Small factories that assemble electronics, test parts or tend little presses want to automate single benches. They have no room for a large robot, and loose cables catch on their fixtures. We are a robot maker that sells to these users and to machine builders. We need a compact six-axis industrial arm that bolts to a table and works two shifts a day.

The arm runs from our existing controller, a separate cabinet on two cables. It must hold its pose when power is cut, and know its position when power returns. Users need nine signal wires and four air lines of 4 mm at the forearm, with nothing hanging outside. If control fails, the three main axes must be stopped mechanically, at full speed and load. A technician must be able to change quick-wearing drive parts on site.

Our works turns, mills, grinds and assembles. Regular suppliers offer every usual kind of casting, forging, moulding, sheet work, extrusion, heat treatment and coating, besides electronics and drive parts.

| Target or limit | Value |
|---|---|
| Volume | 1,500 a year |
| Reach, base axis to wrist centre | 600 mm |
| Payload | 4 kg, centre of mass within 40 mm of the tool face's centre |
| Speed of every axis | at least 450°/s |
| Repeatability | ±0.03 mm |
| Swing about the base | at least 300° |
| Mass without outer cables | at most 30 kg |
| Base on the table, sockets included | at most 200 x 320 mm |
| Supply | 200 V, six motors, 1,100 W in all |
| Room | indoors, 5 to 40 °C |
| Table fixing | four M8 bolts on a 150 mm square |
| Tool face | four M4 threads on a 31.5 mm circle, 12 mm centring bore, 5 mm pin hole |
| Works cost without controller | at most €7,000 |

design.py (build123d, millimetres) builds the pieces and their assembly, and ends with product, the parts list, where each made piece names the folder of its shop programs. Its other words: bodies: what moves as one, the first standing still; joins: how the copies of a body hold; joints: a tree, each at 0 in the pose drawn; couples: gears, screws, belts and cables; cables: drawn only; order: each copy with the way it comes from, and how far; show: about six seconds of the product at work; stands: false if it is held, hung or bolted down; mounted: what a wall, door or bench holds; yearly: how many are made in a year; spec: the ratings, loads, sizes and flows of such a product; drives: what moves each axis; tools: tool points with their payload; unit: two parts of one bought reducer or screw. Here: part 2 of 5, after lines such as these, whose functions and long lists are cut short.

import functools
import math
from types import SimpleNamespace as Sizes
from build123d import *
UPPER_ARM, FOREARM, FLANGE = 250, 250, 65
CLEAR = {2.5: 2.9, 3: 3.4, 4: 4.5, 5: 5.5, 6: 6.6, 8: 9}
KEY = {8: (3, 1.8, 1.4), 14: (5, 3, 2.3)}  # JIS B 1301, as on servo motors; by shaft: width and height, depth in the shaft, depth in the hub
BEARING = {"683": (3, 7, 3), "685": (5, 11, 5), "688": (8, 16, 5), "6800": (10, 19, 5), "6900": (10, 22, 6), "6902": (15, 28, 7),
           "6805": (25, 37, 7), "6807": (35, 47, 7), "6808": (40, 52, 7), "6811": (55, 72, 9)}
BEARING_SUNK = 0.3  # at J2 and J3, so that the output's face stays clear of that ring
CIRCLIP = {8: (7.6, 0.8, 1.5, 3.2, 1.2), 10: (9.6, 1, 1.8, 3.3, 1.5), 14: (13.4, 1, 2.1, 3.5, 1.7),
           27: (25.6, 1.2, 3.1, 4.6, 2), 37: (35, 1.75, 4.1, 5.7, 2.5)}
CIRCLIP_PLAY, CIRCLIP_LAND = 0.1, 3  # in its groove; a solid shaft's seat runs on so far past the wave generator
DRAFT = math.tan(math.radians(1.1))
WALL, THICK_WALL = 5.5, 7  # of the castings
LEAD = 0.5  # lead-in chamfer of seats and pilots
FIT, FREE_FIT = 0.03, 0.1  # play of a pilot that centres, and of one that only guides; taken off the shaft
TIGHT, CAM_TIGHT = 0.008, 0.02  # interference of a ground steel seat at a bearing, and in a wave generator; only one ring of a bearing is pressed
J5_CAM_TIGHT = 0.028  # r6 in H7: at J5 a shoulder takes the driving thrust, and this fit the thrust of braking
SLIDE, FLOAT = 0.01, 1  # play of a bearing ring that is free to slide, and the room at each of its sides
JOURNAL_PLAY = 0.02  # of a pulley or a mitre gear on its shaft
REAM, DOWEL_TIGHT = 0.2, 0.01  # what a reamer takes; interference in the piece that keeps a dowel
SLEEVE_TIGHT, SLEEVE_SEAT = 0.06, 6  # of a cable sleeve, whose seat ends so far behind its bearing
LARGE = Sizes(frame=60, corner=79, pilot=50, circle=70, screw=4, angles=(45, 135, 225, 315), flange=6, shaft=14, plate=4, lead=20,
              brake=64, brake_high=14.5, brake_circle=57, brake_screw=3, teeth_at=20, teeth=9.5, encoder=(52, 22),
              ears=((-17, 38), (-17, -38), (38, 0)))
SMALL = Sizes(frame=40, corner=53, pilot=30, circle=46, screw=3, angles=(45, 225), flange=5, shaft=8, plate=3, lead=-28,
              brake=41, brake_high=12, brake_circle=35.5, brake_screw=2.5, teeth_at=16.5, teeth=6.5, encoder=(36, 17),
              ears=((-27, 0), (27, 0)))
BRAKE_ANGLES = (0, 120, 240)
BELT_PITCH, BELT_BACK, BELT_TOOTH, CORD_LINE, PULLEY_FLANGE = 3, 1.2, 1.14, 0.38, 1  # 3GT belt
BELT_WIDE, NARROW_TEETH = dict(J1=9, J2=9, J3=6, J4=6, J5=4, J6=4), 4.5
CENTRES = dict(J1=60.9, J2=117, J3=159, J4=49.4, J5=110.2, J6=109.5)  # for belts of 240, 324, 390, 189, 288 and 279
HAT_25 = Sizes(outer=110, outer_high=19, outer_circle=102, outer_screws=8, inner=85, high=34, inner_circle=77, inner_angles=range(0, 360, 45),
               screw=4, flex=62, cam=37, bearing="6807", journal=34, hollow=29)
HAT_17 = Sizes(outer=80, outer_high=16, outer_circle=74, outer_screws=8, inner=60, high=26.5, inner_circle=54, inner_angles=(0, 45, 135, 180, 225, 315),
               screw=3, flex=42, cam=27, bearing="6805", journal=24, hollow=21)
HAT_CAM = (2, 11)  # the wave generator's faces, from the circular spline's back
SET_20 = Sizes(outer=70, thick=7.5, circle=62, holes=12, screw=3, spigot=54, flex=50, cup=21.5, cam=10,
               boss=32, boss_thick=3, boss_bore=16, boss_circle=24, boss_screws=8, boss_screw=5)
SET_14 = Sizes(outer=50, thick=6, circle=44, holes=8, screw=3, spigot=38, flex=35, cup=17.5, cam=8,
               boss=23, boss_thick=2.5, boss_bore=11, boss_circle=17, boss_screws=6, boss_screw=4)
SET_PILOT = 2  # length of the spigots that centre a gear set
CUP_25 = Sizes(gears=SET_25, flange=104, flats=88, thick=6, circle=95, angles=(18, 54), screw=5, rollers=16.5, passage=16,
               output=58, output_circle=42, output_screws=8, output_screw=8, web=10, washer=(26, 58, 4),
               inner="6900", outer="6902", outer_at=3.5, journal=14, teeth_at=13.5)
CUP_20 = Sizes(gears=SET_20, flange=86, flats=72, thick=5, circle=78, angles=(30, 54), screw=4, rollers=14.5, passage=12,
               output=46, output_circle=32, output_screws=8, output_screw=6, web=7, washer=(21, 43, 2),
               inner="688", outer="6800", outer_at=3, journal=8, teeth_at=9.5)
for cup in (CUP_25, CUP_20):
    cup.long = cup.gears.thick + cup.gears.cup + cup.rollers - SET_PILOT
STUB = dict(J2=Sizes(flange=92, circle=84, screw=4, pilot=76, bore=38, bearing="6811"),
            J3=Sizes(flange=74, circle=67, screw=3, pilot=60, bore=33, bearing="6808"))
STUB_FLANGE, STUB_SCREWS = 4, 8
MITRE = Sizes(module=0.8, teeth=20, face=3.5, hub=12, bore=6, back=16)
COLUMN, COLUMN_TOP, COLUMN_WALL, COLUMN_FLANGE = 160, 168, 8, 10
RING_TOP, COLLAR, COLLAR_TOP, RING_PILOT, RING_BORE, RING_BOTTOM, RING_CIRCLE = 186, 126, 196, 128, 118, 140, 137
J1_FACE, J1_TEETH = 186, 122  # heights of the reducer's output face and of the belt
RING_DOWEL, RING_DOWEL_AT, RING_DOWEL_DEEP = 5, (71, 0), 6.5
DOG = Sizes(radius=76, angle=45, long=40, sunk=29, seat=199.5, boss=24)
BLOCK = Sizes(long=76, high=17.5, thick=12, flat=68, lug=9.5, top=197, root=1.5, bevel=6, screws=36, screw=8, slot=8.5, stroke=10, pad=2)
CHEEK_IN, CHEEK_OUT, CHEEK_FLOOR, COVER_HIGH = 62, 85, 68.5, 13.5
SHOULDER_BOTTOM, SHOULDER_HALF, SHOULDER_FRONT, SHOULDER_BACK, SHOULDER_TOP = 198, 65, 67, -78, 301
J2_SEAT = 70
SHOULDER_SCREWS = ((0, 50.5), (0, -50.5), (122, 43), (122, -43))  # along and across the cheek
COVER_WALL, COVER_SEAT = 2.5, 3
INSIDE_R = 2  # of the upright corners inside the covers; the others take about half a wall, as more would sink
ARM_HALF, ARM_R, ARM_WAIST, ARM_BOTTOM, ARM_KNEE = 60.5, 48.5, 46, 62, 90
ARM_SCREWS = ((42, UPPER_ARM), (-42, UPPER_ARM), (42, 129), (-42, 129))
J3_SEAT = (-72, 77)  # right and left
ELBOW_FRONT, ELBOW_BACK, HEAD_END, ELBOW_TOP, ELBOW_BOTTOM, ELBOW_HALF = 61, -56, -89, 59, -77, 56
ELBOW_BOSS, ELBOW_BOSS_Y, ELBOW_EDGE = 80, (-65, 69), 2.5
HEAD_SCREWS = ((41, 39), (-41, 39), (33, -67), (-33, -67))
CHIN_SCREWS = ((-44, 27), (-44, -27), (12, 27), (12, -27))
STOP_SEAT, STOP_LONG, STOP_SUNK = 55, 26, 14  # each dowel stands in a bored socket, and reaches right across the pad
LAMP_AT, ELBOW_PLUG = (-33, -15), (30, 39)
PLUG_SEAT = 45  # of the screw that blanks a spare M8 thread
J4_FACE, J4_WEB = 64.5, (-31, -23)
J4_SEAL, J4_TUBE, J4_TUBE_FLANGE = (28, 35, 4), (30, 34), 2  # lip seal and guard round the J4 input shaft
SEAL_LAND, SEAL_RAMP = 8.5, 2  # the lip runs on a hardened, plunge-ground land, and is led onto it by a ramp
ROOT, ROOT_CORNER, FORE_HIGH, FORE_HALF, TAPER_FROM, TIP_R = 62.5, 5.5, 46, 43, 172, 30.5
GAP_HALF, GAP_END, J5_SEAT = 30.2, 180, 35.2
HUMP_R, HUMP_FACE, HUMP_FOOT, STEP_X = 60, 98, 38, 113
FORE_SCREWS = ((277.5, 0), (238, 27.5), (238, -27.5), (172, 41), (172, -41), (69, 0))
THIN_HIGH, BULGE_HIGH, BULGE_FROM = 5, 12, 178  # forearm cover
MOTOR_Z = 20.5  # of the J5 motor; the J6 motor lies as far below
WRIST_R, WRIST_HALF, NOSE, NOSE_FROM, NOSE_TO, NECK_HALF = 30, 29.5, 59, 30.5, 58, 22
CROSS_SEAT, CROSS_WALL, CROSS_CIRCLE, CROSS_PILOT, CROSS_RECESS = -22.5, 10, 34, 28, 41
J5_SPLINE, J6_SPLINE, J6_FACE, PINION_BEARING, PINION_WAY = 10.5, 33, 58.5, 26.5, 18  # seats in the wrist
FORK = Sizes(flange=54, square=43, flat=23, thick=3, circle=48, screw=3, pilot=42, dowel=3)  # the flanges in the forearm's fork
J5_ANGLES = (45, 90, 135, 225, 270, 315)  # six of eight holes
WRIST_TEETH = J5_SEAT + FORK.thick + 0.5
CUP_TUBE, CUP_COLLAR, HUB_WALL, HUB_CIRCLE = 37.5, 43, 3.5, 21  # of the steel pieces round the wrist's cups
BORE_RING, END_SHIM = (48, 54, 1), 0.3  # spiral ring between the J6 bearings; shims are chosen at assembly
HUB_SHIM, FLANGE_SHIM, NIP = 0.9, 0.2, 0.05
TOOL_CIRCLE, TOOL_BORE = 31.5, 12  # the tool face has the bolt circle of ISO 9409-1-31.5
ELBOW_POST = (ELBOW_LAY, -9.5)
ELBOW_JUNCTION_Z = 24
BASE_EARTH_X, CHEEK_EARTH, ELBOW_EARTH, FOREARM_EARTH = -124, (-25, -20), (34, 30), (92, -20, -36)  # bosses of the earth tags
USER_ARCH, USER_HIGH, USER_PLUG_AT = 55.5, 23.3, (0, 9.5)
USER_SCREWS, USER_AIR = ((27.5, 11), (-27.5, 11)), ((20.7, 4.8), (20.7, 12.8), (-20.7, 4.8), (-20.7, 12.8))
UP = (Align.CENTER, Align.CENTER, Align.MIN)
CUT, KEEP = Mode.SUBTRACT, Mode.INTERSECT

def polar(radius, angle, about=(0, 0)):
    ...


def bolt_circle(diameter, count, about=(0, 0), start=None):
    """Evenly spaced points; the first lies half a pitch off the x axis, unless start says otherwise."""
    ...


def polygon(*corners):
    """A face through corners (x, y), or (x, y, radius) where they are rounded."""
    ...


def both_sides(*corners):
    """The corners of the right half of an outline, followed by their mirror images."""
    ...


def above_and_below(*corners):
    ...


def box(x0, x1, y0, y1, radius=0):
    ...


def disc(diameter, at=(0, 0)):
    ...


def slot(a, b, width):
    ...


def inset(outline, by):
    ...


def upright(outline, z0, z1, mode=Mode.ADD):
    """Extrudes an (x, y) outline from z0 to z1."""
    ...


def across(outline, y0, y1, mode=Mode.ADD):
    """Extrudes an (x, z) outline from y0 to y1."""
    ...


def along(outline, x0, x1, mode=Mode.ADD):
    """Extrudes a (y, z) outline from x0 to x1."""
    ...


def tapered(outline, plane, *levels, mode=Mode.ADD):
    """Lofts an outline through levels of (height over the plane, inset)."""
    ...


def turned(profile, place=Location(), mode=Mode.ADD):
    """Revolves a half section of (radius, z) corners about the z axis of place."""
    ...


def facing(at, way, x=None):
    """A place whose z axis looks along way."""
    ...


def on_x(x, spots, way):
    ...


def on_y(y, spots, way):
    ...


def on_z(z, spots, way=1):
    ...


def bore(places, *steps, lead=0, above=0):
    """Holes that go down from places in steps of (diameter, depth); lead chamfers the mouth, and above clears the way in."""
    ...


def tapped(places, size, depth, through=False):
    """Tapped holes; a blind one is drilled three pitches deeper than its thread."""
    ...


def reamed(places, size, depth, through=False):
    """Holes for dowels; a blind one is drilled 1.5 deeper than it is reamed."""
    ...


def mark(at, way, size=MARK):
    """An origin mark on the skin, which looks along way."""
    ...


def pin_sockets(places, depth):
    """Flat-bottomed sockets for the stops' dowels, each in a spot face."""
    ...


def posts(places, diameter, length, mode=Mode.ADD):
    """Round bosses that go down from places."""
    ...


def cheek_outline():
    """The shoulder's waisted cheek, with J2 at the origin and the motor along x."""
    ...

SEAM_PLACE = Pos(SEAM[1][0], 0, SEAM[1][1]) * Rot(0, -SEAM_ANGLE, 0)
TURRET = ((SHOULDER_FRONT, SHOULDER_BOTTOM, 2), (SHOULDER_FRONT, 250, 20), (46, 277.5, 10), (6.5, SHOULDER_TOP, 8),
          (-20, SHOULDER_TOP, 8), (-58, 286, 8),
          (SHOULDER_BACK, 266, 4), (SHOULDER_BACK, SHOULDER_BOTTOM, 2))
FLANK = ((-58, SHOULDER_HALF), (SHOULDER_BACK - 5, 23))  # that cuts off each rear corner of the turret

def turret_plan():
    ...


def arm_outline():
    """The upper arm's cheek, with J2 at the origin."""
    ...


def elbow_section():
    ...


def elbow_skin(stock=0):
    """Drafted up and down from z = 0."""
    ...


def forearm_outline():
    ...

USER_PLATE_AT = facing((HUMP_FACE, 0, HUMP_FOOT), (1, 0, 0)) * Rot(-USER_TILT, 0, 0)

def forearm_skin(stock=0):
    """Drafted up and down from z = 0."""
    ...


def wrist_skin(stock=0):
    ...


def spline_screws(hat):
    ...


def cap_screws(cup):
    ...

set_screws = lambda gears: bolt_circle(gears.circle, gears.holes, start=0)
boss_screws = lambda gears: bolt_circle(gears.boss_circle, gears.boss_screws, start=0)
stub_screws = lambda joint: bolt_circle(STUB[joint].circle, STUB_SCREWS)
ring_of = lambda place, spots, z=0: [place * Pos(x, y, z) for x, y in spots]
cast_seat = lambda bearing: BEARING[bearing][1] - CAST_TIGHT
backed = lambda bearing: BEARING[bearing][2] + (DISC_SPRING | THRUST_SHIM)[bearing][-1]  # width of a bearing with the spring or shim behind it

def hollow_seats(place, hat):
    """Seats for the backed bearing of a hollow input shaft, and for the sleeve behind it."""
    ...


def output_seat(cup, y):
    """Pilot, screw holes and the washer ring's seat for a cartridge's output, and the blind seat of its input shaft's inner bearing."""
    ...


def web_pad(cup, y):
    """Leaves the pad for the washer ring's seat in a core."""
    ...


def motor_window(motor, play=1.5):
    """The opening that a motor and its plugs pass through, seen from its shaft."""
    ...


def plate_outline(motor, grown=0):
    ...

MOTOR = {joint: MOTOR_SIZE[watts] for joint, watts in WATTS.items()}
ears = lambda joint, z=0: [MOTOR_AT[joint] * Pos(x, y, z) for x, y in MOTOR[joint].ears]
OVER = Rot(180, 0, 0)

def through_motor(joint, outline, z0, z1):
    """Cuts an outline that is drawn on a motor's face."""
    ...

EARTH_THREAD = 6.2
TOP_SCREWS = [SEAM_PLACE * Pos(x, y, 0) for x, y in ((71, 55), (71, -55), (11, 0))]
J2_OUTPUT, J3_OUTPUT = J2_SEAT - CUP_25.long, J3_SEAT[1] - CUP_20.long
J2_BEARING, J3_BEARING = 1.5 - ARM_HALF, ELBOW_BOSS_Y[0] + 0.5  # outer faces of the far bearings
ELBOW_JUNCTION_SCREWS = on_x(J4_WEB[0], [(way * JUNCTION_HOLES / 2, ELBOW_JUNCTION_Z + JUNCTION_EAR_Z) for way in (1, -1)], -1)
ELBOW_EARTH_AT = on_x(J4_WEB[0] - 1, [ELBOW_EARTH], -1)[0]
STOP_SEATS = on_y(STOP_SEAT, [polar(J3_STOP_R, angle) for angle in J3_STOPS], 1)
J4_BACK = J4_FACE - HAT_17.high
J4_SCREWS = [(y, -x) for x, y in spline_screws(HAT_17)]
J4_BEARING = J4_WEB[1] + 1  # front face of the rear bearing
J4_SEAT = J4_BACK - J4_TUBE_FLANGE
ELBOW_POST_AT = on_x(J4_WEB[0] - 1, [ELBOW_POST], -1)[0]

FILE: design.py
@functools.cache
def elbow_room():
    bearing, bulkhead = BEARING[STUB["J3"].bearing], J4_SEAT - 7
    with BuildPart() as room:
        along(inset(elbow_section(), WALL), ELBOW_BACK - 8, bulkhead)
        along(box(-30, 30, ELBOW_BOTTOM + 4, -60, 3), ELBOW_BACK - 8, J4_WEB[1])  # clears the motor's plate
        with BuildPart():  # cores out the chin under the J4 reducer, so that no heavy place freezes last
            along(box(-37, 37, ELBOW_BOTTOM + 2, -36, 3), bulkhead - 1, 48)
            along(disc(HAT_17.outer + 14), bulkhead - 1, 48, CUT)
        across(polygon((-70, 65), (8, 65), (70, 37), (70, -35), (12, -81.5), (-70, -81.5)), -60, 60, KEEP)
        with BuildPart(mode=CUT):  # the web that carries the J4 motor and the input shaft's rear bearing
            along(box(-60, 60, -80, 60), J4_WEB[0] - 1, J4_WEB[1])
            along(disc(BEARING[HAT_17.bearing][1] + 9), J4_WEB[1], J4_BEARING)
            through_motor("J4", motor_window(SMALL), -12, 3)
            along(box(-55, -26, ELBOW_POST[1] + 3, 16, 4), -40, -15, CUT)
            along(box(-19.5, 19.5, ELBOW_JUNCTION_Z, ELBOW_JUNCTION_Z + 19, 3), -40, -15, CUT)
            along(disc(BEARING[HAT_17.bearing][1] - 4), -40, -15, CUT)
            for y, z in J4_SCREWS:  # for the driver; the upper three open into the connectors' window
                along(slot((y, z), (y - math.copysign(3, y), z + 8), 8.5) if y and z > 15 else disc(8.5, (y, z)), -40, -15, CUT)
            upright(disc(13, LAMP_AT), ELBOW_JUNCTION_Z + 18, ELBOW_TOP, CUT)
        across(disc(ELBOW_BOSS), J3_OUTPUT - CUP_20.web, 60, CUT)
        web_pad(CUP_20, J3_OUTPUT)
        posts(on_y(PLUG_SEAT + 4, [ELBOW_PLUG], 1), 14, 20, CUT)  # round the spare thread
        posts(on_y(J3_BEARING + bearing[2] + 3, [(0, 0)], 1), bearing[1] + 10, 20, CUT)
        for y, z in HEAD_SCREWS:
            along(slot((y, z), (y + math.copysign(9, y), z + math.copysign(5, z)), 11), ELBOW_BACK - 9, ELBOW_BACK + 13, CUT)
        across(disc(SET_20.outer + 2), J3_OUTPUT + 2, ELBOW_BOSS_Y[1] + 6)
        across(disc(bearing[1] - 5), ELBOW_BOSS_Y[0] - 6, -45)
        along(disc(42), bulkhead - 1, J4_BACK + 4)
        along(disc(HAT_17.outer + 3), J4_BACK + 2.5, ELBOW_FRONT + 8)
        upright(box(-50, 16, -19, 19, 5), ELBOW_BOTTOM - 6, ELBOW_BOTTOM + 8)
    return room.part


def junction_seat():
    return box(-28, 28, ELBOW_JUNCTION_Z - 2, ELBOW_JUNCTION_Z + 20, 4)


def make_elbow():
    with BuildPart() as elbow:
        add(elbow_skin())
        add(elbow_room(), mode=CUT)
        bearing = BEARING[STUB["J3"].bearing]
        output_seat(CUP_20, J3_OUTPUT)
        bore(on_y(J3_BEARING, [(0, 0)], -1), (cast_seat(STUB["J3"].bearing), bearing[2]), lead=LEAD, above=2)
        bore(on_x(J4_BACK + 2.5, [(0, 0)], 1), (HAT_17.inner, J4_TUBE_FLANGE + 2.5), lead=LEAD)
        bore(on_x(J4_SEAT, J4_SCREWS, 1), (CLEAR[HAT_17.screw], 7))
        _, seat, wide = BEARING[HAT_17.bearing]
        bore(on_x(J4_BEARING, [(0, 0)], 1), (seat + SLIDE, wide), lead=LEAD)
        through_motor("J4", plate_outline(SMALL, 1.5), 0, 2)
        along(junction_seat(), J4_WEB[0] - 2, J4_WEB[0], CUT)
        tapped(ears("J4"), 4, 8, through=True)
        tapped(ELBOW_JUNCTION_SCREWS, 3, 8, through=True)
        tapped([ELBOW_EARTH_AT], 4, EARTH_THREAD)
        tapped([ELBOW_POST_AT], 3, 9, through=True)
        tapped(on_x(ELBOW_BACK, HEAD_SCREWS, -1), 4, 8)
        tapped(on_z(ELBOW_BOTTOM, CHIN_SCREWS, -1), 3, WALL + 1, through=True)
        tapped(on_z(ELBOW_TOP, [LAMP_AT]), 8, WALL, through=True)
        pin_sockets(STOP_SEATS, STOP_SUNK)
        mark((ARM_R + 3.5, ELBOW_HALF, 0), (0, 1, 0))
        mark((ELBOW_FRONT - 4, 0, 48.5), (0, 0, 1))
        posts(on_y(PLUG_SEAT, [ELBOW_PLUG], -1), 9, 10, CUT)
        tapped(on_y(PLUG_SEAT, [ELBOW_PLUG], 1), 8, 10)
    return elbow.part


# Both flanges are turned to the line of their belt, so that it runs between the screws' heads.
J5_PLACE = {way: on_y(way * J5_SEAT, [(FOREARM, 0)], way)[0] * Rot(0, 0, math.degrees(math.asin(MOTOR_Z / CENTRES[joint])))
            for way, joint in ((1, "J5"), (-1, "J6"))}
FORK_SCREWS = {1: [polar(FORK.circle / 2, angle) for angle in J5_ANGLES], -1: bolt_circle(FORK.circle, 4)}
FORK_DOWEL = (-FORK.circle / 2, 0)
FOREARM_EARTH_AT = facing(FOREARM_EARTH, (0, -1, 0))
FORE_COVER_SCREWS = {way: on_y(way * FORE_HALF, FORE_SCREWS, way) for way in (1, -1)}


def fork_seat(way):
    """The left flange has one flat, and the right one four."""
    half = FORK.square / 2 + 0.4
    with BuildSketch() as seat:
        Circle(FORK.flange / 2 + 0.4)
        add(box(-FORK.flange, FORK.flat + 0.4, -FORK.flange, FORK.flange) if way > 0 else box(-half, half, -half, half), mode=KEEP)
        fillet(seat.vertices().filter_by(lambda v: abs(v.Y) > 1), 4.5)
    return seat.face()


def ear_seats():
    return box(-34, 34, -10, 10, 4.5)


@functools.cache
def forearm_room():
    wall, root = 3.5, J4_FACE + 8
    with BuildPart() as room:
        across(inset(forearm_outline(), wall), -FORE_HALF - 6, FORE_HALF + 6)
        with BuildPart():
            turned([(0, root), (HUMP_R - 8, root), (HUMP_R - 4, 78, 8), (HUMP_R - wall, HUMP_FACE + 1), (0, HUMP_FACE + 1)],
                   facing((0, 0, 0), (1, 0, 0)))
            along(box(-24, 24, 20, 70), root, HUMP_FACE - 3, KEEP)
            split(bisect_by=Plane(USER_PLATE_AT).offset(-3), keep=Keep.BOTTOM)
        for way in (1, -1):  # each side is walled where no motor goes in, so that the link doesn't rack
            across(box(ROOT, GAP_END, *sorted((-way * 2, -way * 50))), *sorted((way * (FORE_HALF - wall), way * (FORE_HALF + 7))), CUT)
        along(box(-60, 60, -60, 60), ROOT - 1, root, CUT)
        along(disc(BEARING[HAT_17.bearing][1] + 8), root - 1, J4_FACE + 10, CUT)
        turned([(0, root - 1), (20, root - 1), (20, J4_FACE + 15, 2.5), (0, J4_FACE + 15)], facing((0, 0, 0), (1, 0, 0)), CUT)  # round the sleeve
        x, y, z = FOREARM_EARTH
        across(slot((x, z), (x, z - 12), 11), y, y + 11, CUT)
        gap = polygon(*above_and_below((GAP_END - 4, J5_SEAT + 1, 18), (300, J5_SEAT + 1)))
        tapered(gap, Plane.XY, (-50, -50 * DRAFT), (0, 0), (50, -50 * DRAFT), mode=CUT)
        for way, joint in ((1, "J5"), (-1, "J6")):
            posts([place * Pos(0, 0, 7) for place in FORE_COVER_SCREWS[way][:3]], 7.5, 20, CUT)
            for place in FORE_COVER_SCREWS[way][3:5]:
                posts([place * Pos(0, 0, 7)], 8, 17, CUT)
            through_motor(joint, polygon((21.5, -6, 2), (32.5, -6, 3), (32.5, 28), (21.5, 28)), -7, -1)
            through_motor(joint, box(21.5, 32.5, -6, 6, 3), -2, 1)
            through_motor(joint, polygon((-21.5, -6, 2), (-40, -6), (-40, 6), (-21.5, 6, 2)), -7, 1)
            across(disc(FORK.pilot - 3, (FOREARM, 0)), *sorted((way * (GAP_HALF - 0.5), way * (J5_SEAT + 3))))
        along(disc(29), ROOT - 6, J4_FACE + 17)
        with BuildSketch(USER_PLATE_AT):  # window behind the user plate
            add(disc(2 * (USER_ARCH - wall), (0, USER_HIGH - USER_ARCH)))
            add(box(-24, 24, 1, USER_HIGH, 2), mode=KEEP)
        extrude(amount=-7)
    return room.part


def make_forearm():
    with BuildPart() as forearm:
        add(forearm_skin())
        add(forearm_room(), mode=CUT)
        bore(on_x(ROOT, [(0, 0)], -1), (HAT_17.outer, J4_FACE - ROOT), lead=LEAD)
        hollow_seats(on_x(J4_FACE, [(0, 0)], -1)[0], HAT_17)
        tapped(on_x(J4_FACE, bolt_circle(HAT_17.outer_circle, HAT_17.outer_screws), -1), HAT_17.screw, 8, through=True)
        for way, joint in ((1, "J5"), (-1, "J6")):
            extrude(J5_PLACE[way] * fork_seat(way), 10, dir=(0, way, 0), mode=CUT)
            bore([J5_PLACE[way]], (FORK.pilot, 6), lead=LEAD)
            tapped(ring_of(J5_PLACE[way], FORK_SCREWS[way]), FORK.screw, 6, through=True)
            tapped(FORE_COVER_SCREWS[way], 3, 6.5)
            through_motor(joint, ear_seats(), 0, 2)
            tapped(ears(joint), 4, 7, through=True)
        reamed(ring_of(J5_PLACE[1], [FORK_DOWEL]), FORK.dowel, 6, through=True)
        tapped(ring_of(USER_PLATE_AT, USER_SCREWS), 3, 6)
        mark((ROOT + 4, 0, 50), (0, 0, 1))
        mark((FOREARM, GAP_HALF + 3, TIP_R), (0, 0, 1))
        tapped([FOREARM_EARTH_AT], 4, EARTH_THREAD)
    return forearm.part


GREASE_AT = facing((-WRIST_R, 0, 0), (-1, 0, 0))
# The gear sets' places, with the circular spline's outer face on its seat; the cups point away from the mitre gears
J5_SET_AT, J6_SET_AT = facing((0, J5_SPLINE, 0), (0, -1, 0)), facing((J6_SPLINE, 0, 0), (-1, 0, 0), (0, 0, 1))
J5_SCREWS, J6_SCREWS = [polar(SET_14.circle / 2, angle) for angle in J5_ANGLES], bolt_circle(SET_14.circle, 4)
J5_BEARING = WRIST_HALF - BEARING["6808"][2]
J6_RING = NOSE_TO - BEARING["6808"][2] - BORE_RING[2]
J6_BEARING = J6_RING - BEARING["6808"][2]
J6_DRAW = (BORE_RING[2] - HUB_SHIM) / 2  # by which each inner ring of the pair is drawn toward the other
WRIST_WEB, PINION_WINDOW = 4, box(5.3, 18, -7.5, 7.5, 3)

@functools.cache
def wrist_room():
    with BuildPart() as room:
        across(disc(2 * WRIST_R - 11), CROSS_SEAT + CROSS_WALL, J5_SPLINE - WRIST_WEB - 5)
        across(disc(SET_14.circle - 9), CROSS_SEAT + CROSS_WALL, J5_SPLINE - WRIST_WEB)
        along(box(-40, 40, -40, 40), MITRE.back + 4, 40, CUT)
        across(disc(SET_14.outer - 3), J5_SPLINE + 1.5, WRIST_HALF + 7)
        across(disc(CROSS_PILOT - 3), -WRIST_HALF - 7, 0)
        along(disc(PINION_WAY - 3), 8, J6_SPLINE + 3)
        along(disc(SET_14.outer - 3), J6_SPLINE + 1.5, NOSE_TO + 7)
    return room.part


def make_wrist():
    seat, wide = cast_seat("6808"), BEARING["6808"][2]
    with BuildPart() as wrist:
        add(wrist_skin())
        add(wrist_room(), mode=CUT)
        bore(on_y(WRIST_HALF, [(0, 0)], 1), (seat, wide), (SET_14.outer, WRIST_HALF - J5_SPLINE), lead=LEAD)
        across(PINION_WINDOW, J5_SPLINE - WRIST_WEB - 0.5, J5_SPLINE, CUT)
        reamed([J5_SET_AT * OVER], BEARING["683"][1] + SLIDE, WRIST_WEB, through=True)
        tapped([place * OVER for place in ring_of(J5_SET_AT, J5_SCREWS)], SET_14.screw, WRIST_WEB + 5, through=True)
        bore(on_y(-WRIST_HALF, [(0, 0)], -1), (CROSS_RECESS, WRIST_HALF + CROSS_SEAT))
        bore(on_y(CROSS_SEAT, [(0, 0)], -1), (CROSS_PILOT, CROSS_WALL), lead=LEAD)
        tapped(on_y(CROSS_SEAT, bolt_circle(CROSS_CIRCLE, 4), -1), 3, 6)  # blind, so that no grease passes the O-ring
        bore(on_x(NOSE_TO, [(0, 0)], 1), (seat, NOSE_TO - J6_BEARING), (SET_14.outer, NOSE_TO - J6_SPLINE), lead=LEAD)
        along(disc(BORE_RING[1]), J6_RING, J6_RING + BORE_RING[2], CUT)
        bore([J6_SET_AT * OVER], (BEARING["6900"][1] + SLIDE, J6_SPLINE - PINION_BEARING), (PINION_WAY, J6_SPLINE - MITRE_SET), lead=LEAD)
        tapped([place * OVER for place in ring_of(J6_SET_AT, J6_SCREWS)], SET_14.screw, 7.5)
        tapped([GREASE_AT], 6, 13, through=True)
        mark((0, WRIST_HALF - 3, WRIST_R), (0, 0, 1))
        mark((NOSE_TO - 3, 0, NOSE / 2), (0, 0, 1))
    return wrist.part


# ---- Moulded covers. Each lies with its rim on z = 0; its form function gives the outside.
# The room under it is the same form with a wall, or has a function of its own

def screw_pockets(spots, width, seat, wall):
    """Drafted pockets over the screw seats, open to the rim; with a wall, the bosses under them. spots: (x, y, angle toward the rim)."""
    for x, y, angle in spots:
        levels = ((-2 if wall else seat, width / 2 + wall), (40, width / 2 + wall + 1.3))
        loft([Pos(x, y, z) * Rot(0, 0, angle) * polygon((-r, -r, r), (30, -r), (30, r), (-r, r, r)) for z, r in levels], ruled=True, mode=CUT)


def screw_holes(spots, size, seat):
    for x, y, _ in spots:
        tapered(disc(CLEAR[size], (x, y)), Plane.XY, (0, 0), (seat + 1, -0.1), mode=CUT)


def round_off(room, radius, among=lambda edge: True):
    """Rounds the corners of a room above its rim: they are the inside corners of its cover."""
    faces, rim, sharp = [(face, face.edges()) for face in room.faces()], room.part.bounding_box().min.Z, []
    for edge in filter(among, room.edges()):
        normals = [face.normal_at(edge @ 0.5) for face, edges in faces if edge in edges]
        if (edge @ 0.5).Z > rim + 0.01 and normals[0].get_angle(normals[-1]) > 8:
            sharp.append(edge)
    fillet(sharp, radius)


def rising(edge):
    return edge.bounding_box().size.Z > 2


def cheek_form(form, outline, wall):
    if wall:
        tapered(outline, Plane.XY, (0, wall + 0.2), (1, wall + 0.25), (COVER_HIGH - wall, wall + 6.3))
        round_off(form, wall)
    else:
        tapered(outline, Plane.XY, (0, 0), (1.5, 0.05), (COVER_HIGH - 1.6, 6.1), (COVER_HIGH - 0.4, 7.3), (COVER_HIGH, 8.8))


@functools.cache
def shoulder_cover_form(wall=0):
    spots = [(x, y, math.copysign(90 if x < 50 else 83, y)) for x, y in SHOULDER_SCREWS]
    with BuildPart() as form:
        cheek_form(form, cheek_outline(), wall)
        screw_pockets(spots, 12, COVER_SEAT, wall)
        if wall:
            round_off(form, wall / 2)
        else:
            screw_holes(spots, 4, COVER_SEAT)
    return form.part


@functools.cache
def arm_cover_form(wall=0):
    spots = [(x, y, -1 if x > 0 else 181) for x, y in ARM_SCREWS]
    with BuildPart() as form:
        cheek_form(form, arm_outline(), wall)
        along(polygon((UPPER_ARM + 27, COVER_HIGH + 1 - wall), (UPPER_ARM + 52, 2 - wall), (UPPER_ARM + 52, 20)), -60, 60, CUT)  # bevel at the tip
        screw_pockets(spots, 11, COVER_SEAT, wall)
        if wall:
            round_off(form, wall / 2)
        else:
            screw_holes(spots, 4, COVER_SEAT)
    return form.part


FORE_WALL, FORE_SEAT = 2, 2
# The two bulges of a forearm cover, each with the (x0, x1, y0, y1) of its foot and of its crown
BULGES = (((STEP_X + 5, BULGE_FROM, -43, 43), (STEP_X + 8, BULGE_FROM - 14, -35, 35)), ((ROOT + 3, 135, -43, HUMP_FOOT - 3), (ROOT + 6, 135, -29, 29)))
FORE_SPOTS = [(x, y, angle) for (x, y), angle in zip(FORE_SCREWS, (0, 90, -90, 90, -90, 180))]


@functools.cache
def forearm_cover_form():
    """The right-hand cover: thin over the belt, with a bulge over the motors."""
    rear_bulge = lambda end, start, bottom, top: polygon((end, bottom, 3), (start, bottom), (start, top), (end, top, 3))
    with BuildPart() as form:
        tapered(forearm_outline(), Plane.XY, (0, 0), (THIN_HIGH - 2, 0.1), (THIN_HIGH, 2))
        for outline, (foot, crown) in zip((box, rear_bulge), BULGES):
            loft([Plane.XY.offset(THIN_HIGH) * outline(*foot), Plane.XY.offset(BULGE_HIGH) * outline(*crown)], ruled=True)
        screw_pockets(FORE_SPOTS, 7.5, FORE_SEAT, 0)
        screw_holes(FORE_SPOTS, 3, FORE_SEAT)
    return form.part


@functools.cache
def forearm_cover_room():
    wall, bulges = FORE_WALL, []
    for sections, radius in zip(BULGES, (2.5, 1.25)):
        with BuildPart() as bulge:
            loft([Plane.XY.offset(z - wall) * inset(box(*sizes), wall * 0.6) for z, sizes in zip((THIN_HIGH, BULGE_HIGH), sections)], ruled=True)
            round_off(bulge, radius)
        bulges.append(bulge.part)
    with BuildPart() as room:
        tapered(inset(forearm_outline(), wall), Plane.XY, (0, 0), (THIN_HIGH - wall, 0.15))
        round_off(room, INSIDE_R, rising)
        round_off(room, 1.25)
        add(bulges[0])
        round_off(room, wall / 2)
        add(bulges[1])
        screw_pockets(FORE_SPOTS, 7.5, FORE_SEAT, wall * 0.8)
        round_off(room, wall / 2, lambda edge: any(math.dist(tuple(edge @ 0.5)[:2], spot) < 8 for spot in FORE_SCREWS))
    return room.part


TOP_SPOTS = [(*tuple((SEAM_PLACE.inverse() * place).position)[:2], angle) for place, angle in zip(TOP_SCREWS, (90, -90, 180))]
TOP_SIDE, TOP_RIM = Plane(SEAM_PLACE.inverse() * Plane.XZ.location), box(2, 83, -SHOULDER_HALF + 0.1, SHOULDER_HALF - 0.1)


@functools.cache
def top_cover_form():
    with BuildPart() as form:
        tapered(inset(polygon(*TURRET), 0.6), TOP_SIDE, (-SHOULDER_HALF, 0), (SHOULDER_HALF, 0))
        extrude(SEAM_PLACE.inverse() * Pos(0, 0, 190) * turret_plan(), 120, mode=KEEP)
        tapered(TOP_RIM, Plane.XY, (0, 0), (40, 1.2), mode=KEEP)
        screw_pockets(TOP_SPOTS, 9.5, COVER_SEAT, 0)
        screw_holes(TOP_SPOTS, 4, COVER_SEAT)
    return form.part


@functools.cache
def top_cover_room():
    wall, ((x0, y0), (x1, y1)) = COVER_WALL, FLANK
    with BuildPart() as room:
        tapered(TOP_RIM, Plane.XY, (-6, wall - 0.18), (20, wall + 0.6))
        for side in (1, -1):
            flank = facing((x0, side * y0, 0), (y1 - y0, side * (x0 - x1), 0), (0, 0, 1))
            split(bisect_by=Plane(SEAM_PLACE.inverse() * flank).offset(-wall), keep=Keep.BOTTOM)
        round_off(room, INSIDE_R, rising)
        extrude(TOP_SIDE * inset(polygon(*[(x, z, max(radius, 8)) for x, z, radius in TURRET]), wall + 0.6), SHOULDER_HALF, both=True, mode=KEEP)
        round_off(room, wall / 2)
        split(bisect_by=Plane.XY)
        screw_pockets(TOP_SPOTS, 9.5, COVER_SEAT, wall * 0.8)
        round_off(room, wall * 0.4)
    return room.part


HEAD_PLACE = facing((ELBOW_BACK, 0, 0), (-1, 0, 0), (0, -1, 0))
HEAD_SEAT = 4


@functools.cache
def head_cover_form(wall=0):
    deep = ELBOW_BACK - HEAD_END
    spots = [(y, z, math.degrees(math.atan2(z, 2 * y))) for y, z in HEAD_SCREWS]
    with BuildPart() as form:
        tapered(elbow_section(), Plane.XY, (0, wall), (deep + 1, wall + 0.9))
        along(inset(polygon((-84, -9), (68, -9), (68, -1), (18, deep, 6), (-29, deep, 6), (-64, 21, 6), (-84, -1)), wall), -70, 70, KEEP)
        across(inset(polygon(*both_sides((76, -9), (76, 0), (36, deep + 7))), wall), -90, 90, KEEP)
        screw_pockets(spots, 10, HEAD_SEAT, wall * 0.8)
        if wall:
            round_off(form, wall * 0.4)
        else:
            screw_holes(spots, 4, HEAD_SEAT)
    return form.part


def shell(outside, room):
    with BuildPart() as cover:
        add(outside)
        add(room, mode=CUT)
    return cover.part


def make_shoulder_cover():
    return shell(shoulder_cover_form(), shoulder_cover_form(COVER_WALL))


def make_upper_arm_cover():
    return shell(arm_cover_form(), arm_cover_form(COVER_WALL))


def make_right_forearm_cover():
    return shell(forearm_cover_form(), forearm_cover_room())


def make_left_forearm_cover():
    with BuildPart() as cover:
        add(mirror_of(make_right_forearm_cover()))
    return cover.part


def mirror_of(shape):
    return shape.mirror(Plane.XZ)


def make_top_cover():
    return shell(top_cover_form(), top_cover_room())


def make_head_cover():
    return shell(head_cover_form(), head_cover_form(COVER_WALL))



def stepped(outside, inside=(), edge=LEAD):
    """A profile from the (diameter, z0, z1) steps of the outside and of the bore, both going up.
    Outer corners are chamfered where the step is high enough."""
    rim = [(d / 2, z) for d, *ends in outside for z in ends]
    rim += [(d / 2, z) for d, *ends in inside for z in ends][::-1] or [(0, outside[-1][2]), (0, outside[0][1])]
    profile = []
    for before, (r, z), after in zip(rim[-1:] + rim, rim, rim[1:] + rim[:1]):
        back, on = Vector(before[0] - r, before[1] - z), Vector(after[0] - r, after[1] - z)
        size = min(edge, 0.3 if min(back.length, on.length) < 2 else edge)
        if r and on.cross(back).Z > 0 and min(back.length, on.length) > 0.9:
            profile += [(round(r + way.X * size, 3), round(z + way.Y * size, 3)) for way in (back.normalized(), on.normalized())]
        else:
            profile.append((r, z))
    return profile


def flat(diameter, z0, z1):
    """Mills a flat on the +x side of a shaft."""
    upright(box(flat_at(diameter), diameter, -diameter, diameter), z0, z1, CUT)


def flat_at(diameter):
    return diameter / 2 - (1 if 12 < diameter < 20 else 0.5)


def d_hole(diameter, z0, z1):
    with BuildSketch(mode=Mode.PRIVATE) as hole:
        Circle(diameter / 2)
        add(box(flat_at(diameter), diameter, -diameter, diameter), mode=CUT)
    upright(hole.face(), z0, z1, CUT)


def keyway(diameter, z0, z1):
    """Broached on the +x side of a bore."""
    wide, _, deep = KEY[diameter]
    upright(box(0, diameter / 2 + deep, -wide / 2, wide / 2), z0, z1, CUT)


def key_floor(diameter):
    return diameter / 2 - KEY[diameter][1]


def ring_groove(diameter, z):
    """For an O-ring of 1.5 cord."""
    turned([(diameter / 2 - GROOVE_DEEP, z - 1), (diameter, z - 1), (diameter, z + 1), (diameter / 2 - GROOVE_DEEP, z + 1)], mode=CUT)


def circlip_groove(joint):
    """The shaft's diameter, and the groove's middle, depth and width."""
    diameter, face, side = CIRCLIP_AT[joint]
    groove, thick = CIRCLIP[diameter][:2]
    wide = round(thick + CIRCLIP_PLAY, 2)
    return diameter, face + side * wide / 2, (diameter - groove) / 2, wide


def cut_circlip_groove(joint):
    diameter, z, deep, wide = circlip_groove(joint)
    ring(diameter - 2 * deep, diameter + 1, z - wide / 2, z + wide / 2, CUT)


GROOVE_DEEP = 1.25
J1_BACK = J1_FACE - HAT_25.high
J1_BEARING = J1_BACK - 2  # upper face of the lower bearing


def j1_ring_profile():
    _, seat, wide = BEARING[HAT_25.bearing]
    return stepped([(96, RING_BOTTOM, 156), (RING_PILOT - FREE_FIT, 156, COLUMN_TOP), (COLUMN, COLUMN_TOP, RING_TOP), (COLLAR, RING_TOP, COLLAR_TOP)],
                   [(seat - 4, RING_BOTTOM, J1_BEARING - wide), (seat + SLIDE, J1_BEARING - wide, J1_BACK),
                    (HAT_25.inner, J1_BACK, J1_BACK + 10), (RING_BORE, J1_BACK + 10, COLLAR_TOP)], 0.8)


# The stop block stands on a flat of the ring's rim, opposite the dog; its z axis looks outward, and its y axis up
BLOCK_AT = Rot(0, 0, DOG.angle + 180) * facing((BLOCK.flat, 0, (COLUMN_TOP + RING_TOP) / 2), (1, 0, 0))
BLOCK_SCREWS, BLOCK_TOP = [(BLOCK.screws / 2, 0), (-BLOCK.screws / 2, 0)], BLOCK.top - (COLUMN_TOP + RING_TOP) / 2


def make_j1_ring():
    with BuildPart() as ring:
        turned(j1_ring_profile())
        bore(on_z(RING_BOTTOM, spline_screws(HAT_25), -1), (CLEAR[HAT_25.screw], J1_BACK - RING_BOTTOM))
        tapped(on_z(COLUMN_TOP, bolt_circle(RING_CIRCLE, 8), -1), 5, 12)
        reamed(on_z(COLUMN_TOP, [RING_DOWEL_AT], -1), RING_DOWEL - DOWEL_TIGHT, 6)
        extrude(BLOCK_AT * box(-BLOCK.long, BLOCK.long, -10, 10), COLUMN / 2, dir=Plane(BLOCK_AT).z_dir, mode=CUT)
        tapped(ring_of(BLOCK_AT, BLOCK_SCREWS), BLOCK.screw, 16, through=True)
        upright(disc(4, (COLLAR / 2 + 0.5, 0)), RING_TOP, COLLAR_TOP, CUT)  # origin mark of J1
    return ring.part


def block_slots():
    return [slot((x - BLOCK.stroke, y), (x + BLOCK.stroke, y), BLOCK.slot) for x, y in BLOCK_SCREWS]


def make_j1_stop_block():
    half, high, lug = BLOCK.long / 2, BLOCK.high / 2, BLOCK.lug / 2
    with BuildPart() as block:
        upright(polygon(*both_sides((half, -high), (half, high), (lug, high, BLOCK.root), (lug, BLOCK_TOP))), 0, BLOCK.thick)
        chamfer([edge for edge in block.edges().filter_by(Axis.Y).group_by(Axis.Z)[-1] if abs(edge.center().X) > half - 1], BLOCK.bevel)
        for outline in block_slots():
            upright(outline, 0, BLOCK.thick, CUT)
    return block.part


# Hollow input shafts: the reducer, and where the far bearing and the pulley begin, measured from the output face
HOLLOW = dict(J1=(HAT_25, J1_BEARING - J1_FACE, J1_TEETH + LARGE.teeth + PULLEY_FLANGE - J1_FACE, LARGE.teeth + PULLEY_FLANGE),
              J4=(HAT_17, J4_BEARING - J4_FACE, J4_WEB[0] - SMALL.teeth_at - J4_FACE, SMALL.teeth + PULLEY_FLANGE))
SEAL_TRACK = (2 - HAT_17.high - SEAL_LAND, 2 - HAT_17.high)


def hollow_shaft_profile(joint):
    hat, bearing_at, pulley_at, pulley_wide = HOLLOW[joint]
    seat, _, wide = BEARING[hat.bearing]
    end, cam_at = pulley_at - pulley_wide, HAT_CAM[0] - hat.high
    middle = [(hat.cam + 1, bearing_at, cam_at)] if joint == "J1" else [(hat.cam, bearing_at, SEAL_TRACK[0] - SEAL_RAMP), (J4_SEAL[0], *SEAL_TRACK)]
    return stepped([(hat.journal - JOURNAL_PLAY, end, pulley_at), (seat + TIGHT, pulley_at, bearing_at), *middle,
                    (hat.cam + CAM_TIGHT, cam_at, 0.5), (seat + TIGHT, 0.5, 0.5 + wide)], [(hat.hollow, end, 0.5 + wide)])


def hollow_shaft(joint):
    hat, _, pulley_at, pulley_wide = HOLLOW[joint]
    with BuildPart() as shaft:
        turned(hollow_shaft_profile(joint))
        cut_circlip_groove(joint)
        flat(hat.cam, HAT_CAM[0] - hat.high, 0.5)
        flat(hat.journal, pulley_at - pulley_wide, pulley_at)
    return shaft.part


def make_j1_input_shaft():
    return hollow_shaft("J1")


def make_j4_input_shaft():
    return hollow_shaft("J4")


SLEEVE_BORE = dict(J1=25, J4=17.5)


def sleeve_profile(joint):
    """Its head lies behind the bearing, where at J4 it carries the spring, and opens in a cone toward the link that it turns with."""
    hat, _, pulley_at, pulley_wide = HOLLOW[joint]
    _, seat, wide = BEARING[hat.bearing]
    end, head, top, r = pulley_at - pulley_wide - 1, backed(hat.bearing) + 0.5, wide + SLEEVE_SEAT, SLEEVE_BORE[joint] / 2
    profile = stepped([(hat.hollow - 1, end, head), (seat - 4 + SLEEVE_TIGHT, head, top)], [(2 * r, end, top)], 0.3)
    return profile[:-4] + [(r + 2, top), (r, top - 2), (r, end + 0.6), (r + 0.6, end)]


def make_j1_sleeve():
    with BuildPart() as sleeve:
        turned(sleeve_profile("J1"))
    return sleeve.part


def make_j4_sleeve():
    with BuildPart() as sleeve:
        turned(sleeve_profile("J4"))
    return sleeve.part


def j4_tube_profile():
    """From the circular spline's back to the rear bearing: it closes the reducer's grease room, and keeps the harness off the shaft."""
    (_, seat, wide), (inner, outer), end = J4_SEAL, J4_TUBE, J4_BEARING + 1 - J4_BACK
    return stepped([(outer, end, -wide - 3), (seat + 4, -wide - 3, -J4_TUBE_FLANGE), (HAT_17.inner - FIT, -J4_TUBE_FLANGE, 0)],
                   [(inner, end, -wide), (seat, -wide, 0)], 0.3)


def make_j4_guard_tube():
    with BuildPart() as tube:
        turned(j4_tube_profile())
        bore(on_z(0, spline_screws(HAT_17)), (CLEAR[HAT_17.screw], J4_TUBE_FLANGE))
    return tube.part


CUP = dict(J2=CUP_25, J3=CUP_20)
cam_span = lambda gears: (0.5 - gears.thick, -0.5)  # of a wave generator


def input_shaft_profile(joint):
    cup = CUP[joint]
    (inner, _, inner_wide), (outer, _, _), (low, high) = BEARING[cup.inner], BEARING[cup.outer], [z + SET_PILOT for z in cam_span(cup.gears)]
    shoulder, land = -cup.long - BEARING_SUNK, low - CIRCLIP_LAND
    return stepped([(inner + TIGHT, -cup.long - inner_wide, shoulder), (cup.gears.cam - 0.5, shoulder, land),
                    (cup.gears.cam + CAM_TIGHT, land, high), (outer + 3, high, cup.outer_at), (outer + TIGHT, cup.outer_at, cup.teeth_at),
                    (cup.journal - JOURNAL_PLAY, cup.teeth_at, cup.teeth_at + MOTOR[joint].teeth + PULLEY_FLANGE)])


def input_shaft(joint):
    cup = CUP[joint]
    wide, (_, high) = KEY[cup.journal][0], cam_span(cup.gears)
    with BuildPart() as shaft:
        turned(input_shaft_profile(joint))
        cut_circlip_groove(joint)
        flat(cup.gears.cam, -cup.long - BEARING_SUNK, high + SET_PILOT)
        along(slot((0, cup.teeth_at + wide / 2), (0, 40), wide), key_floor(cup.journal), cup.journal, CUT)
    return shaft.part


def make_j2_input_shaft():
    return input_shaft("J2")


def make_j3_input_shaft():
    return input_shaft("J3")


def cap_profile(joint):
    cup = CUP[joint]
    _, seat, wide = BEARING[cup.outer]
    lip = cup.outer_at + wide
    return stepped([(cup.flange, 0, cup.thick), (seat + 8, cup.thick, lip + 1)],
                   [(cup.gears.outer + FIT, 0, SET_PILOT), (cup.gears.flex + 3, SET_PILOT, cup.outer_at),
                    (seat + SLIDE, cup.outer_at, lip), (seat - 3, lip, lip + 1)], 0.3)


def input_cap(joint):
    cup = CUP[joint]
    with BuildPart() as cap:
        turned(cap_profile(joint))
        upright(box(-cup.flange, cup.flange, -cup.flats / 2, cup.flats / 2), 0, 20, KEEP)
        bore(on_z(cup.thick, cap_screws(cup)), (CLEAR[cup.screw], cup.thick))
        bore(on_z(cup.thick, set_screws(cup.gears)), (CLEAR[cup.gears.screw], cup.thick))
    return cap.part


def make_j2_input_cap():
    return input_cap("J2")


def make_j3_input_cap():
    return input_cap("J3")


def spacer_profile(joint):
    gears = CUP[joint].gears
    return stepped([(gears.outer - 0.4, 0, gears.cup)], [(gears.spigot + FIT, 0, gears.cup)])


def spacer(joint):
    gears = CUP[joint].gears
    with BuildPart() as piece:
        turned(spacer_profile(joint))
        bore(on_z(gears.cup, set_screws(gears)), (CLEAR[gears.screw], gears.cup))
    return piece.part


def make_j2_spacer():
    return spacer("J2")


def make_j3_spacer():
    return spacer("J3")


STUB_REACH = dict(J2=J2_SEAT + J2_BEARING, J3=J3_BEARING - J3_SEAT[0])  # from the flange to the bearing


def stub_profile(joint):
    """The bearing floats on it: the crossed roller bearing alone places the link along the axis."""
    sizes, reach = STUB[joint], STUB_REACH[joint]
    (seat, _, wide), hollow = BEARING[sizes.bearing], sizes.bore / 2
    profile = stepped([(seat - SLIDE, -reach - wide - FLOAT, FLOAT - reach), (seat + 4, FLOAT - reach, -5), (sizes.pilot - FREE_FIT, -5, 0),
                       (sizes.flange, 0, STUB_FLANGE)], [(2 * hollow, -reach - wide - FLOAT, STUB_FLANGE)])
    return profile[:-4] + [(hollow + 4.5, STUB_FLANGE), (hollow, STUB_FLANGE - 4.5)] + profile[-2:]  # a wide mouth for the harness


def stub(joint):
    sizes = STUB[joint]
    with BuildPart() as piece:
        turned(stub_profile(joint))
        bore(on_z(STUB_FLANGE, stub_screws(joint)), (CLEAR[sizes.screw], STUB_FLANGE))
        tapped(on_z(STUB_FLANGE, bolt_circle(sizes.circle, 2, start=90)), sizes.screw, STUB_FLANGE, through=True)  # to jack it out
    return piece.part


def make_j2_stub():
    return stub("J2")


def make_j3_stub():
    return stub("J3")


FORK_BEARING = WRIST_HALF + 0.5 - J5_SEAT  # inner face of the right bearing of J5, from its holder's flange


def holder_profile():
    _, seat, wide = BEARING["6805"]
    lip = FORK_BEARING + wide
    return stepped([(FORK.pilot - FIT, FORK_BEARING, 0), (FORK.flange, 0, FORK.thick)],
                   [(seat - TIGHT, FORK_BEARING, lip), (seat - 4, lip, FORK.thick)], 0.3)


def make_j5_bearing_holder():
    with BuildPart() as holder:
        turned(holder_profile())
        upright(box(*[-FORK.square / 2, FORK.square / 2] * 2), -10, 10, KEEP)
        bore(on_z(FORK.thick, FORK_SCREWS[-1]), (CLEAR[FORK.screw], FORK.thick))
    return holder.part


# Where the cups' bosses lie, in the wrist. The small bearing that stands out of the carrier, or of the hub, centres the cup.
J5_BOSS, J6_BOSS = (seat + SET_14.thick + SET_14.cup for seat in (J5_SPLINE, J6_SPLINE))
BOSS_SEAT = BEARING["685"][2] - SET_14.boss_thick


def carrier_profile():
    """It holds the J5 cup still, and carries the wrist's left bearing on a tube round it."""
    (journal, _, wide), seat, end, boss = BEARING["6808"], BEARING["685"][1], J5_BEARING - J5_SEAT, J5_BOSS - J5_SEAT
    return stepped([(journal - SLIDE, end, end + wide), (FORK.pilot - FIT, end + wide, 0), (FORK.flange, 0, FORK.thick)],
                   [(CUP_TUBE, end, boss), (seat + SLIDE, boss, boss + BOSS_SEAT), (seat - 2, boss + BOSS_SEAT, FORK.thick)], 0.3)


def make_j5_carrier():
    with BuildPart() as carrier:
        turned(carrier_profile())
        upright(box(FORK.flat, FORK.flange, -FORK.flange, FORK.flange), 0, FORK.thick, CUT)
        bore(on_z(FORK.thick, FORK_SCREWS[1]), (CLEAR[FORK.screw], FORK.thick))
        reamed(on_z(FORK.thick, [FORK_DOWEL]), FORK.dowel - DOWEL_TIGHT, FORK.thick, through=True)
        tapped(on_z(FORK.thick, boss_screws(SET_14)), SET_14.boss_screw, 5, through=True)
    return carrier.part


J5_CAM = [J5_SPLINE - z for z in cam_span(SET_14)[::-1]]
J6_CAM = [J6_SPLINE - z for z in cam_span(SET_14)[::-1]]
J5_JOURNAL = 4
J5_SPACER = (BEARING["685"][0], 6.5, round(WRIST_TEETH - J5_BOSS - BOSS_SEAT, 1))  # through it the pulley holds the shaft in its 685
# Each circlip's shaft, the face of the wave generator along it, and the side that the circlip lies on
CIRCLIP_AT = {**{joint: (hat.cam, HAT_CAM[1] - hat.high, 1) for joint, (hat, *_) in HOLLOW.items()},
              **{joint: (cup.gears.cam, cam_span(cup.gears)[0] + SET_PILOT, -1) for joint, cup in CUP.items()},
              "J6": (SET_14.cam, J6_CAM[1], 1)}


def j5_shaft_profile():
    (tip, _, tip_wide), seat, (low, high), shoulder = BEARING["683"], BEARING["685"][0], J5_CAM, J5_BOSS - SET_14.boss_thick
    return stepped([(tip + TIGHT / 2, J5_SPLINE - tip_wide - 0.5, J5_SPLINE - 0.5), (tip + 1.2, J5_SPLINE - 0.5, low),
                    (SET_14.cam + J5_CAM_TIGHT, low, high), (SET_14.cam + 1.5, high, high + 2), (seat + 1.8, high + 2, shoulder),
                    (seat + TIGHT, shoulder, WRIST_TEETH), (J5_JOURNAL - JOURNAL_PLAY, WRIST_TEETH, WRIST_TEETH + NARROW_TEETH + PULLEY_FLANGE)], edge=0.2)


def make_j5_input_shaft():
    with BuildPart() as shaft:
        turned(j5_shaft_profile())
        flat(SET_14.cam, J5_SPLINE - 0.5, J5_CAM[1])
        flat(J5_JOURNAL, WRIST_TEETH, 60)
    return shaft.part


# Ends of the cross housing, from its flange
CROSS_IN, CROSS_OUT, CROSS_FLANGE = MITRE.back + 0.5 + CROSS_SEAT, J5_SEAT + FORK.thick + CROSS_SEAT, 3.5


def cross_housing_profile():
    stub_seat, (_, seat, wide), shoulder = BEARING["6805"][0], BEARING["688"], J5_SEAT + FORK_BEARING - END_SHIM + CROSS_SEAT
    return stepped([(CROSS_PILOT - FIT, CROSS_IN, 0), (CROSS_RECESS - 1, 0, CROSS_FLANGE),
                    (stub_seat + 3, CROSS_FLANGE, shoulder), (stub_seat - SLIDE, shoulder, CROSS_OUT)],
                   [(seat + SLIDE, CROSS_IN, CROSS_IN + wide), (seat - 2, CROSS_IN + wide, CROSS_OUT - wide),
                    (seat + SLIDE, CROSS_OUT - wide, CROSS_OUT)])


def make_cross_housing():
    with BuildPart() as housing:
        turned(cross_housing_profile())
        ring_groove(CROSS_PILOT, CROSS_IN / 2)
        bore(on_z(CROSS_FLANGE, bolt_circle(CROSS_CIRCLE, 4)), (CLEAR[3], CROSS_FLANGE))
    return housing.part


MITRE_NOSE, MITRE_SET = 7.5, 13  # from the cones' apex: where a shaft ends in its gear, and the set screw


def cross_shaft_profile():
    return stepped([(MITRE.bore - JOURNAL_PLAY, MITRE_NOSE, MITRE.back), (10.5, MITRE.back, MITRE.back + 0.5),
                    (8 + TIGHT, MITRE.back + 0.5, WRIST_TEETH - 0.5),
                    (8 - JOURNAL_PLAY, WRIST_TEETH - 0.5, WRIST_TEETH + NARROW_TEETH + PULLEY_FLANGE)], edge=0.3)


def make_cross_shaft():
    with BuildPart() as shaft:
        turned(cross_shaft_profile())
        flat(MITRE.bore, 0, MITRE.back)
        flat(8, WRIST_TEETH, 60)
    return shaft.part


PINION_SHOULDER = J6_BOSS - SET_14.boss_thick - END_SHIM


def pinion_shaft_profile():
    (seat, _, wide), tip, (low, high) = BEARING["6900"], BEARING["685"][0], J6_CAM
    land = high + CIRCLIP_LAND
    return stepped([(MITRE.bore - JOURNAL_PLAY, MITRE_NOSE, MITRE.back), (seat + TIGHT, MITRE.back, PINION_BEARING + wide),
                    (seat + 3, PINION_BEARING + wide, low), (SET_14.cam + CAM_TIGHT, low, land), (tip + 1.8, land, PINION_SHOULDER),
                    (tip - SLIDE, PINION_SHOULDER, J6_BOSS + BOSS_SEAT - 0.3)], edge=0.3)


def make_pinion_shaft():
    with BuildPart() as shaft:
        turned(pinion_shaft_profile())
        cut_circlip_groove("J6")
        flat(MITRE.bore, 0, MITRE.back)
        flat(SET_14.cam, J6_CAM[0], J6_CAM[1] + CIRCLIP_LAND)
    return shaft.part


FLANGE_THICK, DOWEL_ANGLE, HUB_DOWEL = FLANGE - J6_FACE, 90, 3

HUB_SCREWS, HUB_DOWEL_AT, HUB_TURN = bolt_circle(HUB_CIRCLE, 6, start=0), polar(TOOL_CIRCLE / 2, DOWEL_ANGLE), Rot(0, 0, 30)
DOWEL_ROOM = 0.2  # the pilot alone centres the tool flange: the dowel only clocks it, in a slot with so much room toward and from the axis
HUB_FACE = J6_BOSS + HUB_WALL + NIP - J6_FACE  # floor of the tool flange's recess
HEAD_SUNK = 3.1  # of the hub's screws: their heads lie under the tool face, and their tips stay clear of the cup's boss
RELIEF, TIP_ROOM = 0.3, 0.5  # in the hub, for the small bearing's inner ring; in the tool flange, for the tips of the cup's screws


def hub_profile():
    """It turns with the J6 cup, in a pair of bearings that the tool flange clamps against its collar."""
    journal, seat, collar = BEARING["6808"][0], (BEARING["685"][1] - TIGHT) / 2, J6_BEARING + J6_DRAW - J6_BOSS
    outside = stepped([(CUP_COLLAR, collar - 1.5, collar), (journal - SLIDE, collar, HUB_WALL)], edge=0.3)[:-1]
    return outside + [(0, BOSS_SEAT + RELIEF), (seat - 1, BOSS_SEAT + RELIEF), (seat - 1, BOSS_SEAT), (seat, BOSS_SEAT), (seat, 0.3),
                      (seat + 0.3, 0), (CUP_TUBE / 2, 0), (CUP_TUBE / 2, collar - 1.2), (CUP_TUBE / 2 + 0.3, collar - 1.5)]


def make_j6_hub():
    with BuildPart() as hub:
        turned(hub_profile())
        tapped([HUB_TURN * place for place in on_z(HUB_WALL, boss_screws(SET_14))], SET_14.boss_screw, HUB_WALL, through=True)
        tapped(on_z(HUB_WALL, HUB_SCREWS), 3, HUB_WALL, through=True)
        reamed(on_z(HUB_WALL, [HUB_DOWEL_AT]), HUB_DOWEL - DOWEL_TIGHT, HUB_WALL, through=True)
    return hub.part


def tool_flange_profile():
    land = NOSE_TO - J6_DRAW + FLANGE_SHIM - J6_FACE
    return stepped([(CUP_COLLAR + 0.5, land, 0), (NOSE, 0, FLANGE_THICK)],
                   [(BEARING["6808"][0], land, HUB_FACE), (SET_14.boss_circle + 5, HUB_FACE, HUB_FACE + TIP_ROOM),
                    (TOOL_BORE, HUB_FACE + TIP_ROOM, FLANGE_THICK)])


def dowel_slot():
    return slot(*[polar(TOOL_CIRCLE / 2 + way * DOWEL_ROOM, DOWEL_ANGLE) for way in (-1, 1)], HUB_DOWEL + SLIDE)


def make_tool_flange():
    with BuildPart() as flange:
        turned(tool_flange_profile())
        bore(on_z(FLANGE_THICK, HUB_SCREWS), (6, HEAD_SUNK), (CLEAR[3], FLANGE_THICK))
        tapped(on_z(FLANGE_THICK, bolt_circle(TOOL_CIRCLE, 4)), 4, FLANGE_THICK, through=True)
        reamed(on_z(FLANGE_THICK, [polar(TOOL_CIRCLE / 2, -DOWEL_ANGLE)]), 5, FLANGE_THICK, through=True)
        upright(dowel_slot(), HUB_FACE, FLANGE_THICK, CUT)
        mark((0, NOSE / 2, FLANGE_THICK / 2), (0, 1, 0))
    return flange.part


# Pulleys. The teeth stand on z = 0, with the flange below. One set screw bears on the key or flat, and another a quarter turn on.
PULLEY = {name: Sizes(teeth=teeth, bore=hole, wide=wide, screw=screw, keyed=keyed) for name, teeth, hole, wide, screw, keyed in (
    ("Pulley 20", 20, 8, SMALL.teeth, 2.5, True), ("Pulley 26", 26, 8, SMALL.teeth, 2.5, True), ("Pulley 28", 28, 8, SMALL.teeth, 2.5, True),
    ("Pulley 34", 34, HAT_17.journal, SMALL.teeth, 2.5, False), ("Pulley 30", 30, 14, LARGE.teeth, 3, True),
    ("Pulley 48", 48, HAT_25.journal, LARGE.teeth, 3, False), ("J5 pulley", 25, J5_JOURNAL, NARROW_TEETH, 2.5, False),
    ("J6 pulley", 20, 8, NARROW_TEETH, 2.5, False))}
GROOVE, GROOVE_MOUTH = (2, 0.2), (3, -1)  # the groove for a belt's tooth, and its flared mouth: diameter, and depth of the centre under the tips
tip_radius = lambda teeth: round(teeth * BELT_PITCH / 2 / math.pi - CORD_LINE, 2)


def pulley_profile(name):
    hole, wide, r = PULLEY[name].bore, PULLEY[name].wide, tip_radius(PULLEY[name].teeth)
    return [(hole / 2 + 0.3, -PULLEY_FLANGE), (r + 2, -PULLEY_FLANGE), (r + 2, 0), (r, 0), (r, wide), (hole / 2 + 0.3, wide),
            (hole / 2, wide - 0.3), (hole / 2, 0.3 - PULLEY_FLANGE)]


def pulley_screws(name):
    """Both lie in tooth grooves."""
    sizes = PULLEY[name]
    return [Rot(0, 0, 360 * groove / sizes.teeth) * facing((0, 0, sizes.wide / 2), (1, 0, 0)) for groove in (0, sizes.teeth // 4)]


def pulley(name):
    sizes, r = PULLEY[name], tip_radius(PULLEY[name].teeth)
    with BuildPart() as wheel:
        turned(pulley_profile(name))
        for diameter, sunk in (GROOVE, GROOVE_MOUTH):
            with PolarLocations(r - sunk, sizes.teeth):
                Cylinder(diameter / 2, sizes.wide, align=UP, mode=CUT)
        if sizes.keyed:
            keyway(sizes.bore, -PULLEY_FLANGE, sizes.wide)
        tapped([place * Pos(0, 0, r) for place in pulley_screws(name)], sizes.screw, r - sizes.bore / 2 + 0.5, through=True)
    return wheel.part


def make_pulley_20():
    return pulley("Pulley 20")


def make_pulley_26():
    return pulley("Pulley 26")


def make_pulley_28():
    return pulley("Pulley 28")


def make_pulley_30():
    return pulley("Pulley 30")


def make_pulley_34():
    return pulley("Pulley 34")


def make_pulley_48():
    return pulley("Pulley 48")


def make_j5_pulley():
    return pulley("J5 pulley")


def make_j6_pulley():
    return pulley("J6 pulley")


def plate(outline, thick, *openings):
    with BuildPart() as piece:
        with BuildSketch():
            add(outline)
            add(list(openings), mode=CUT)
        extrude(amount=thick, dir=(0, 0, 1))
    return piece.part


def holes(diameter, spots):
    return [disc(diameter, spot) for spot in spots]


def motor_plate(motor, slot_angle):
    slots = [slot(polar(-1, slot_angle, ear), polar(1, slot_angle, ear), CLEAR[4]) for ear in motor.ears]
    return plate(plate_outline(motor), motor.plate, disc(motor.pilot + 0.2), *slots, *holes(motor.screw, bolt_circle(motor.circle, 4)),
                 *holes(motor.brake_screw, brake_screws(motor)))


motor_screws = lambda motor: [polar(motor.circle / 2, angle) for angle in motor.angles]
brake_screws = lambda motor: [polar(motor.brake_circle / 2, angle) for angle in BRAKE_ANGLES]


def make_large_motor_plate():
    return motor_plate(LARGE, 0)


def make_small_motor_plate():
    return motor_plate(SMALL, 90)


def make_forearm_motor_plate():
    return motor_plate(SMALL, 0)


def washer_ring(cup):
    """It spreads the clamp of the output screws over the soft web: 85 MPa at their torque."""
    hole, outside, thick = cup.washer
    return plate(disc(outside), thick, disc(hole), *holes(CLEAR[cup.output_screw], bolt_circle(cup.output_circle, cup.output_screws)))


def make_j2_washer_ring():
    return washer_ring(CUP_25)


def make_j3_washer_ring():
    return washer_ring(CUP_20)
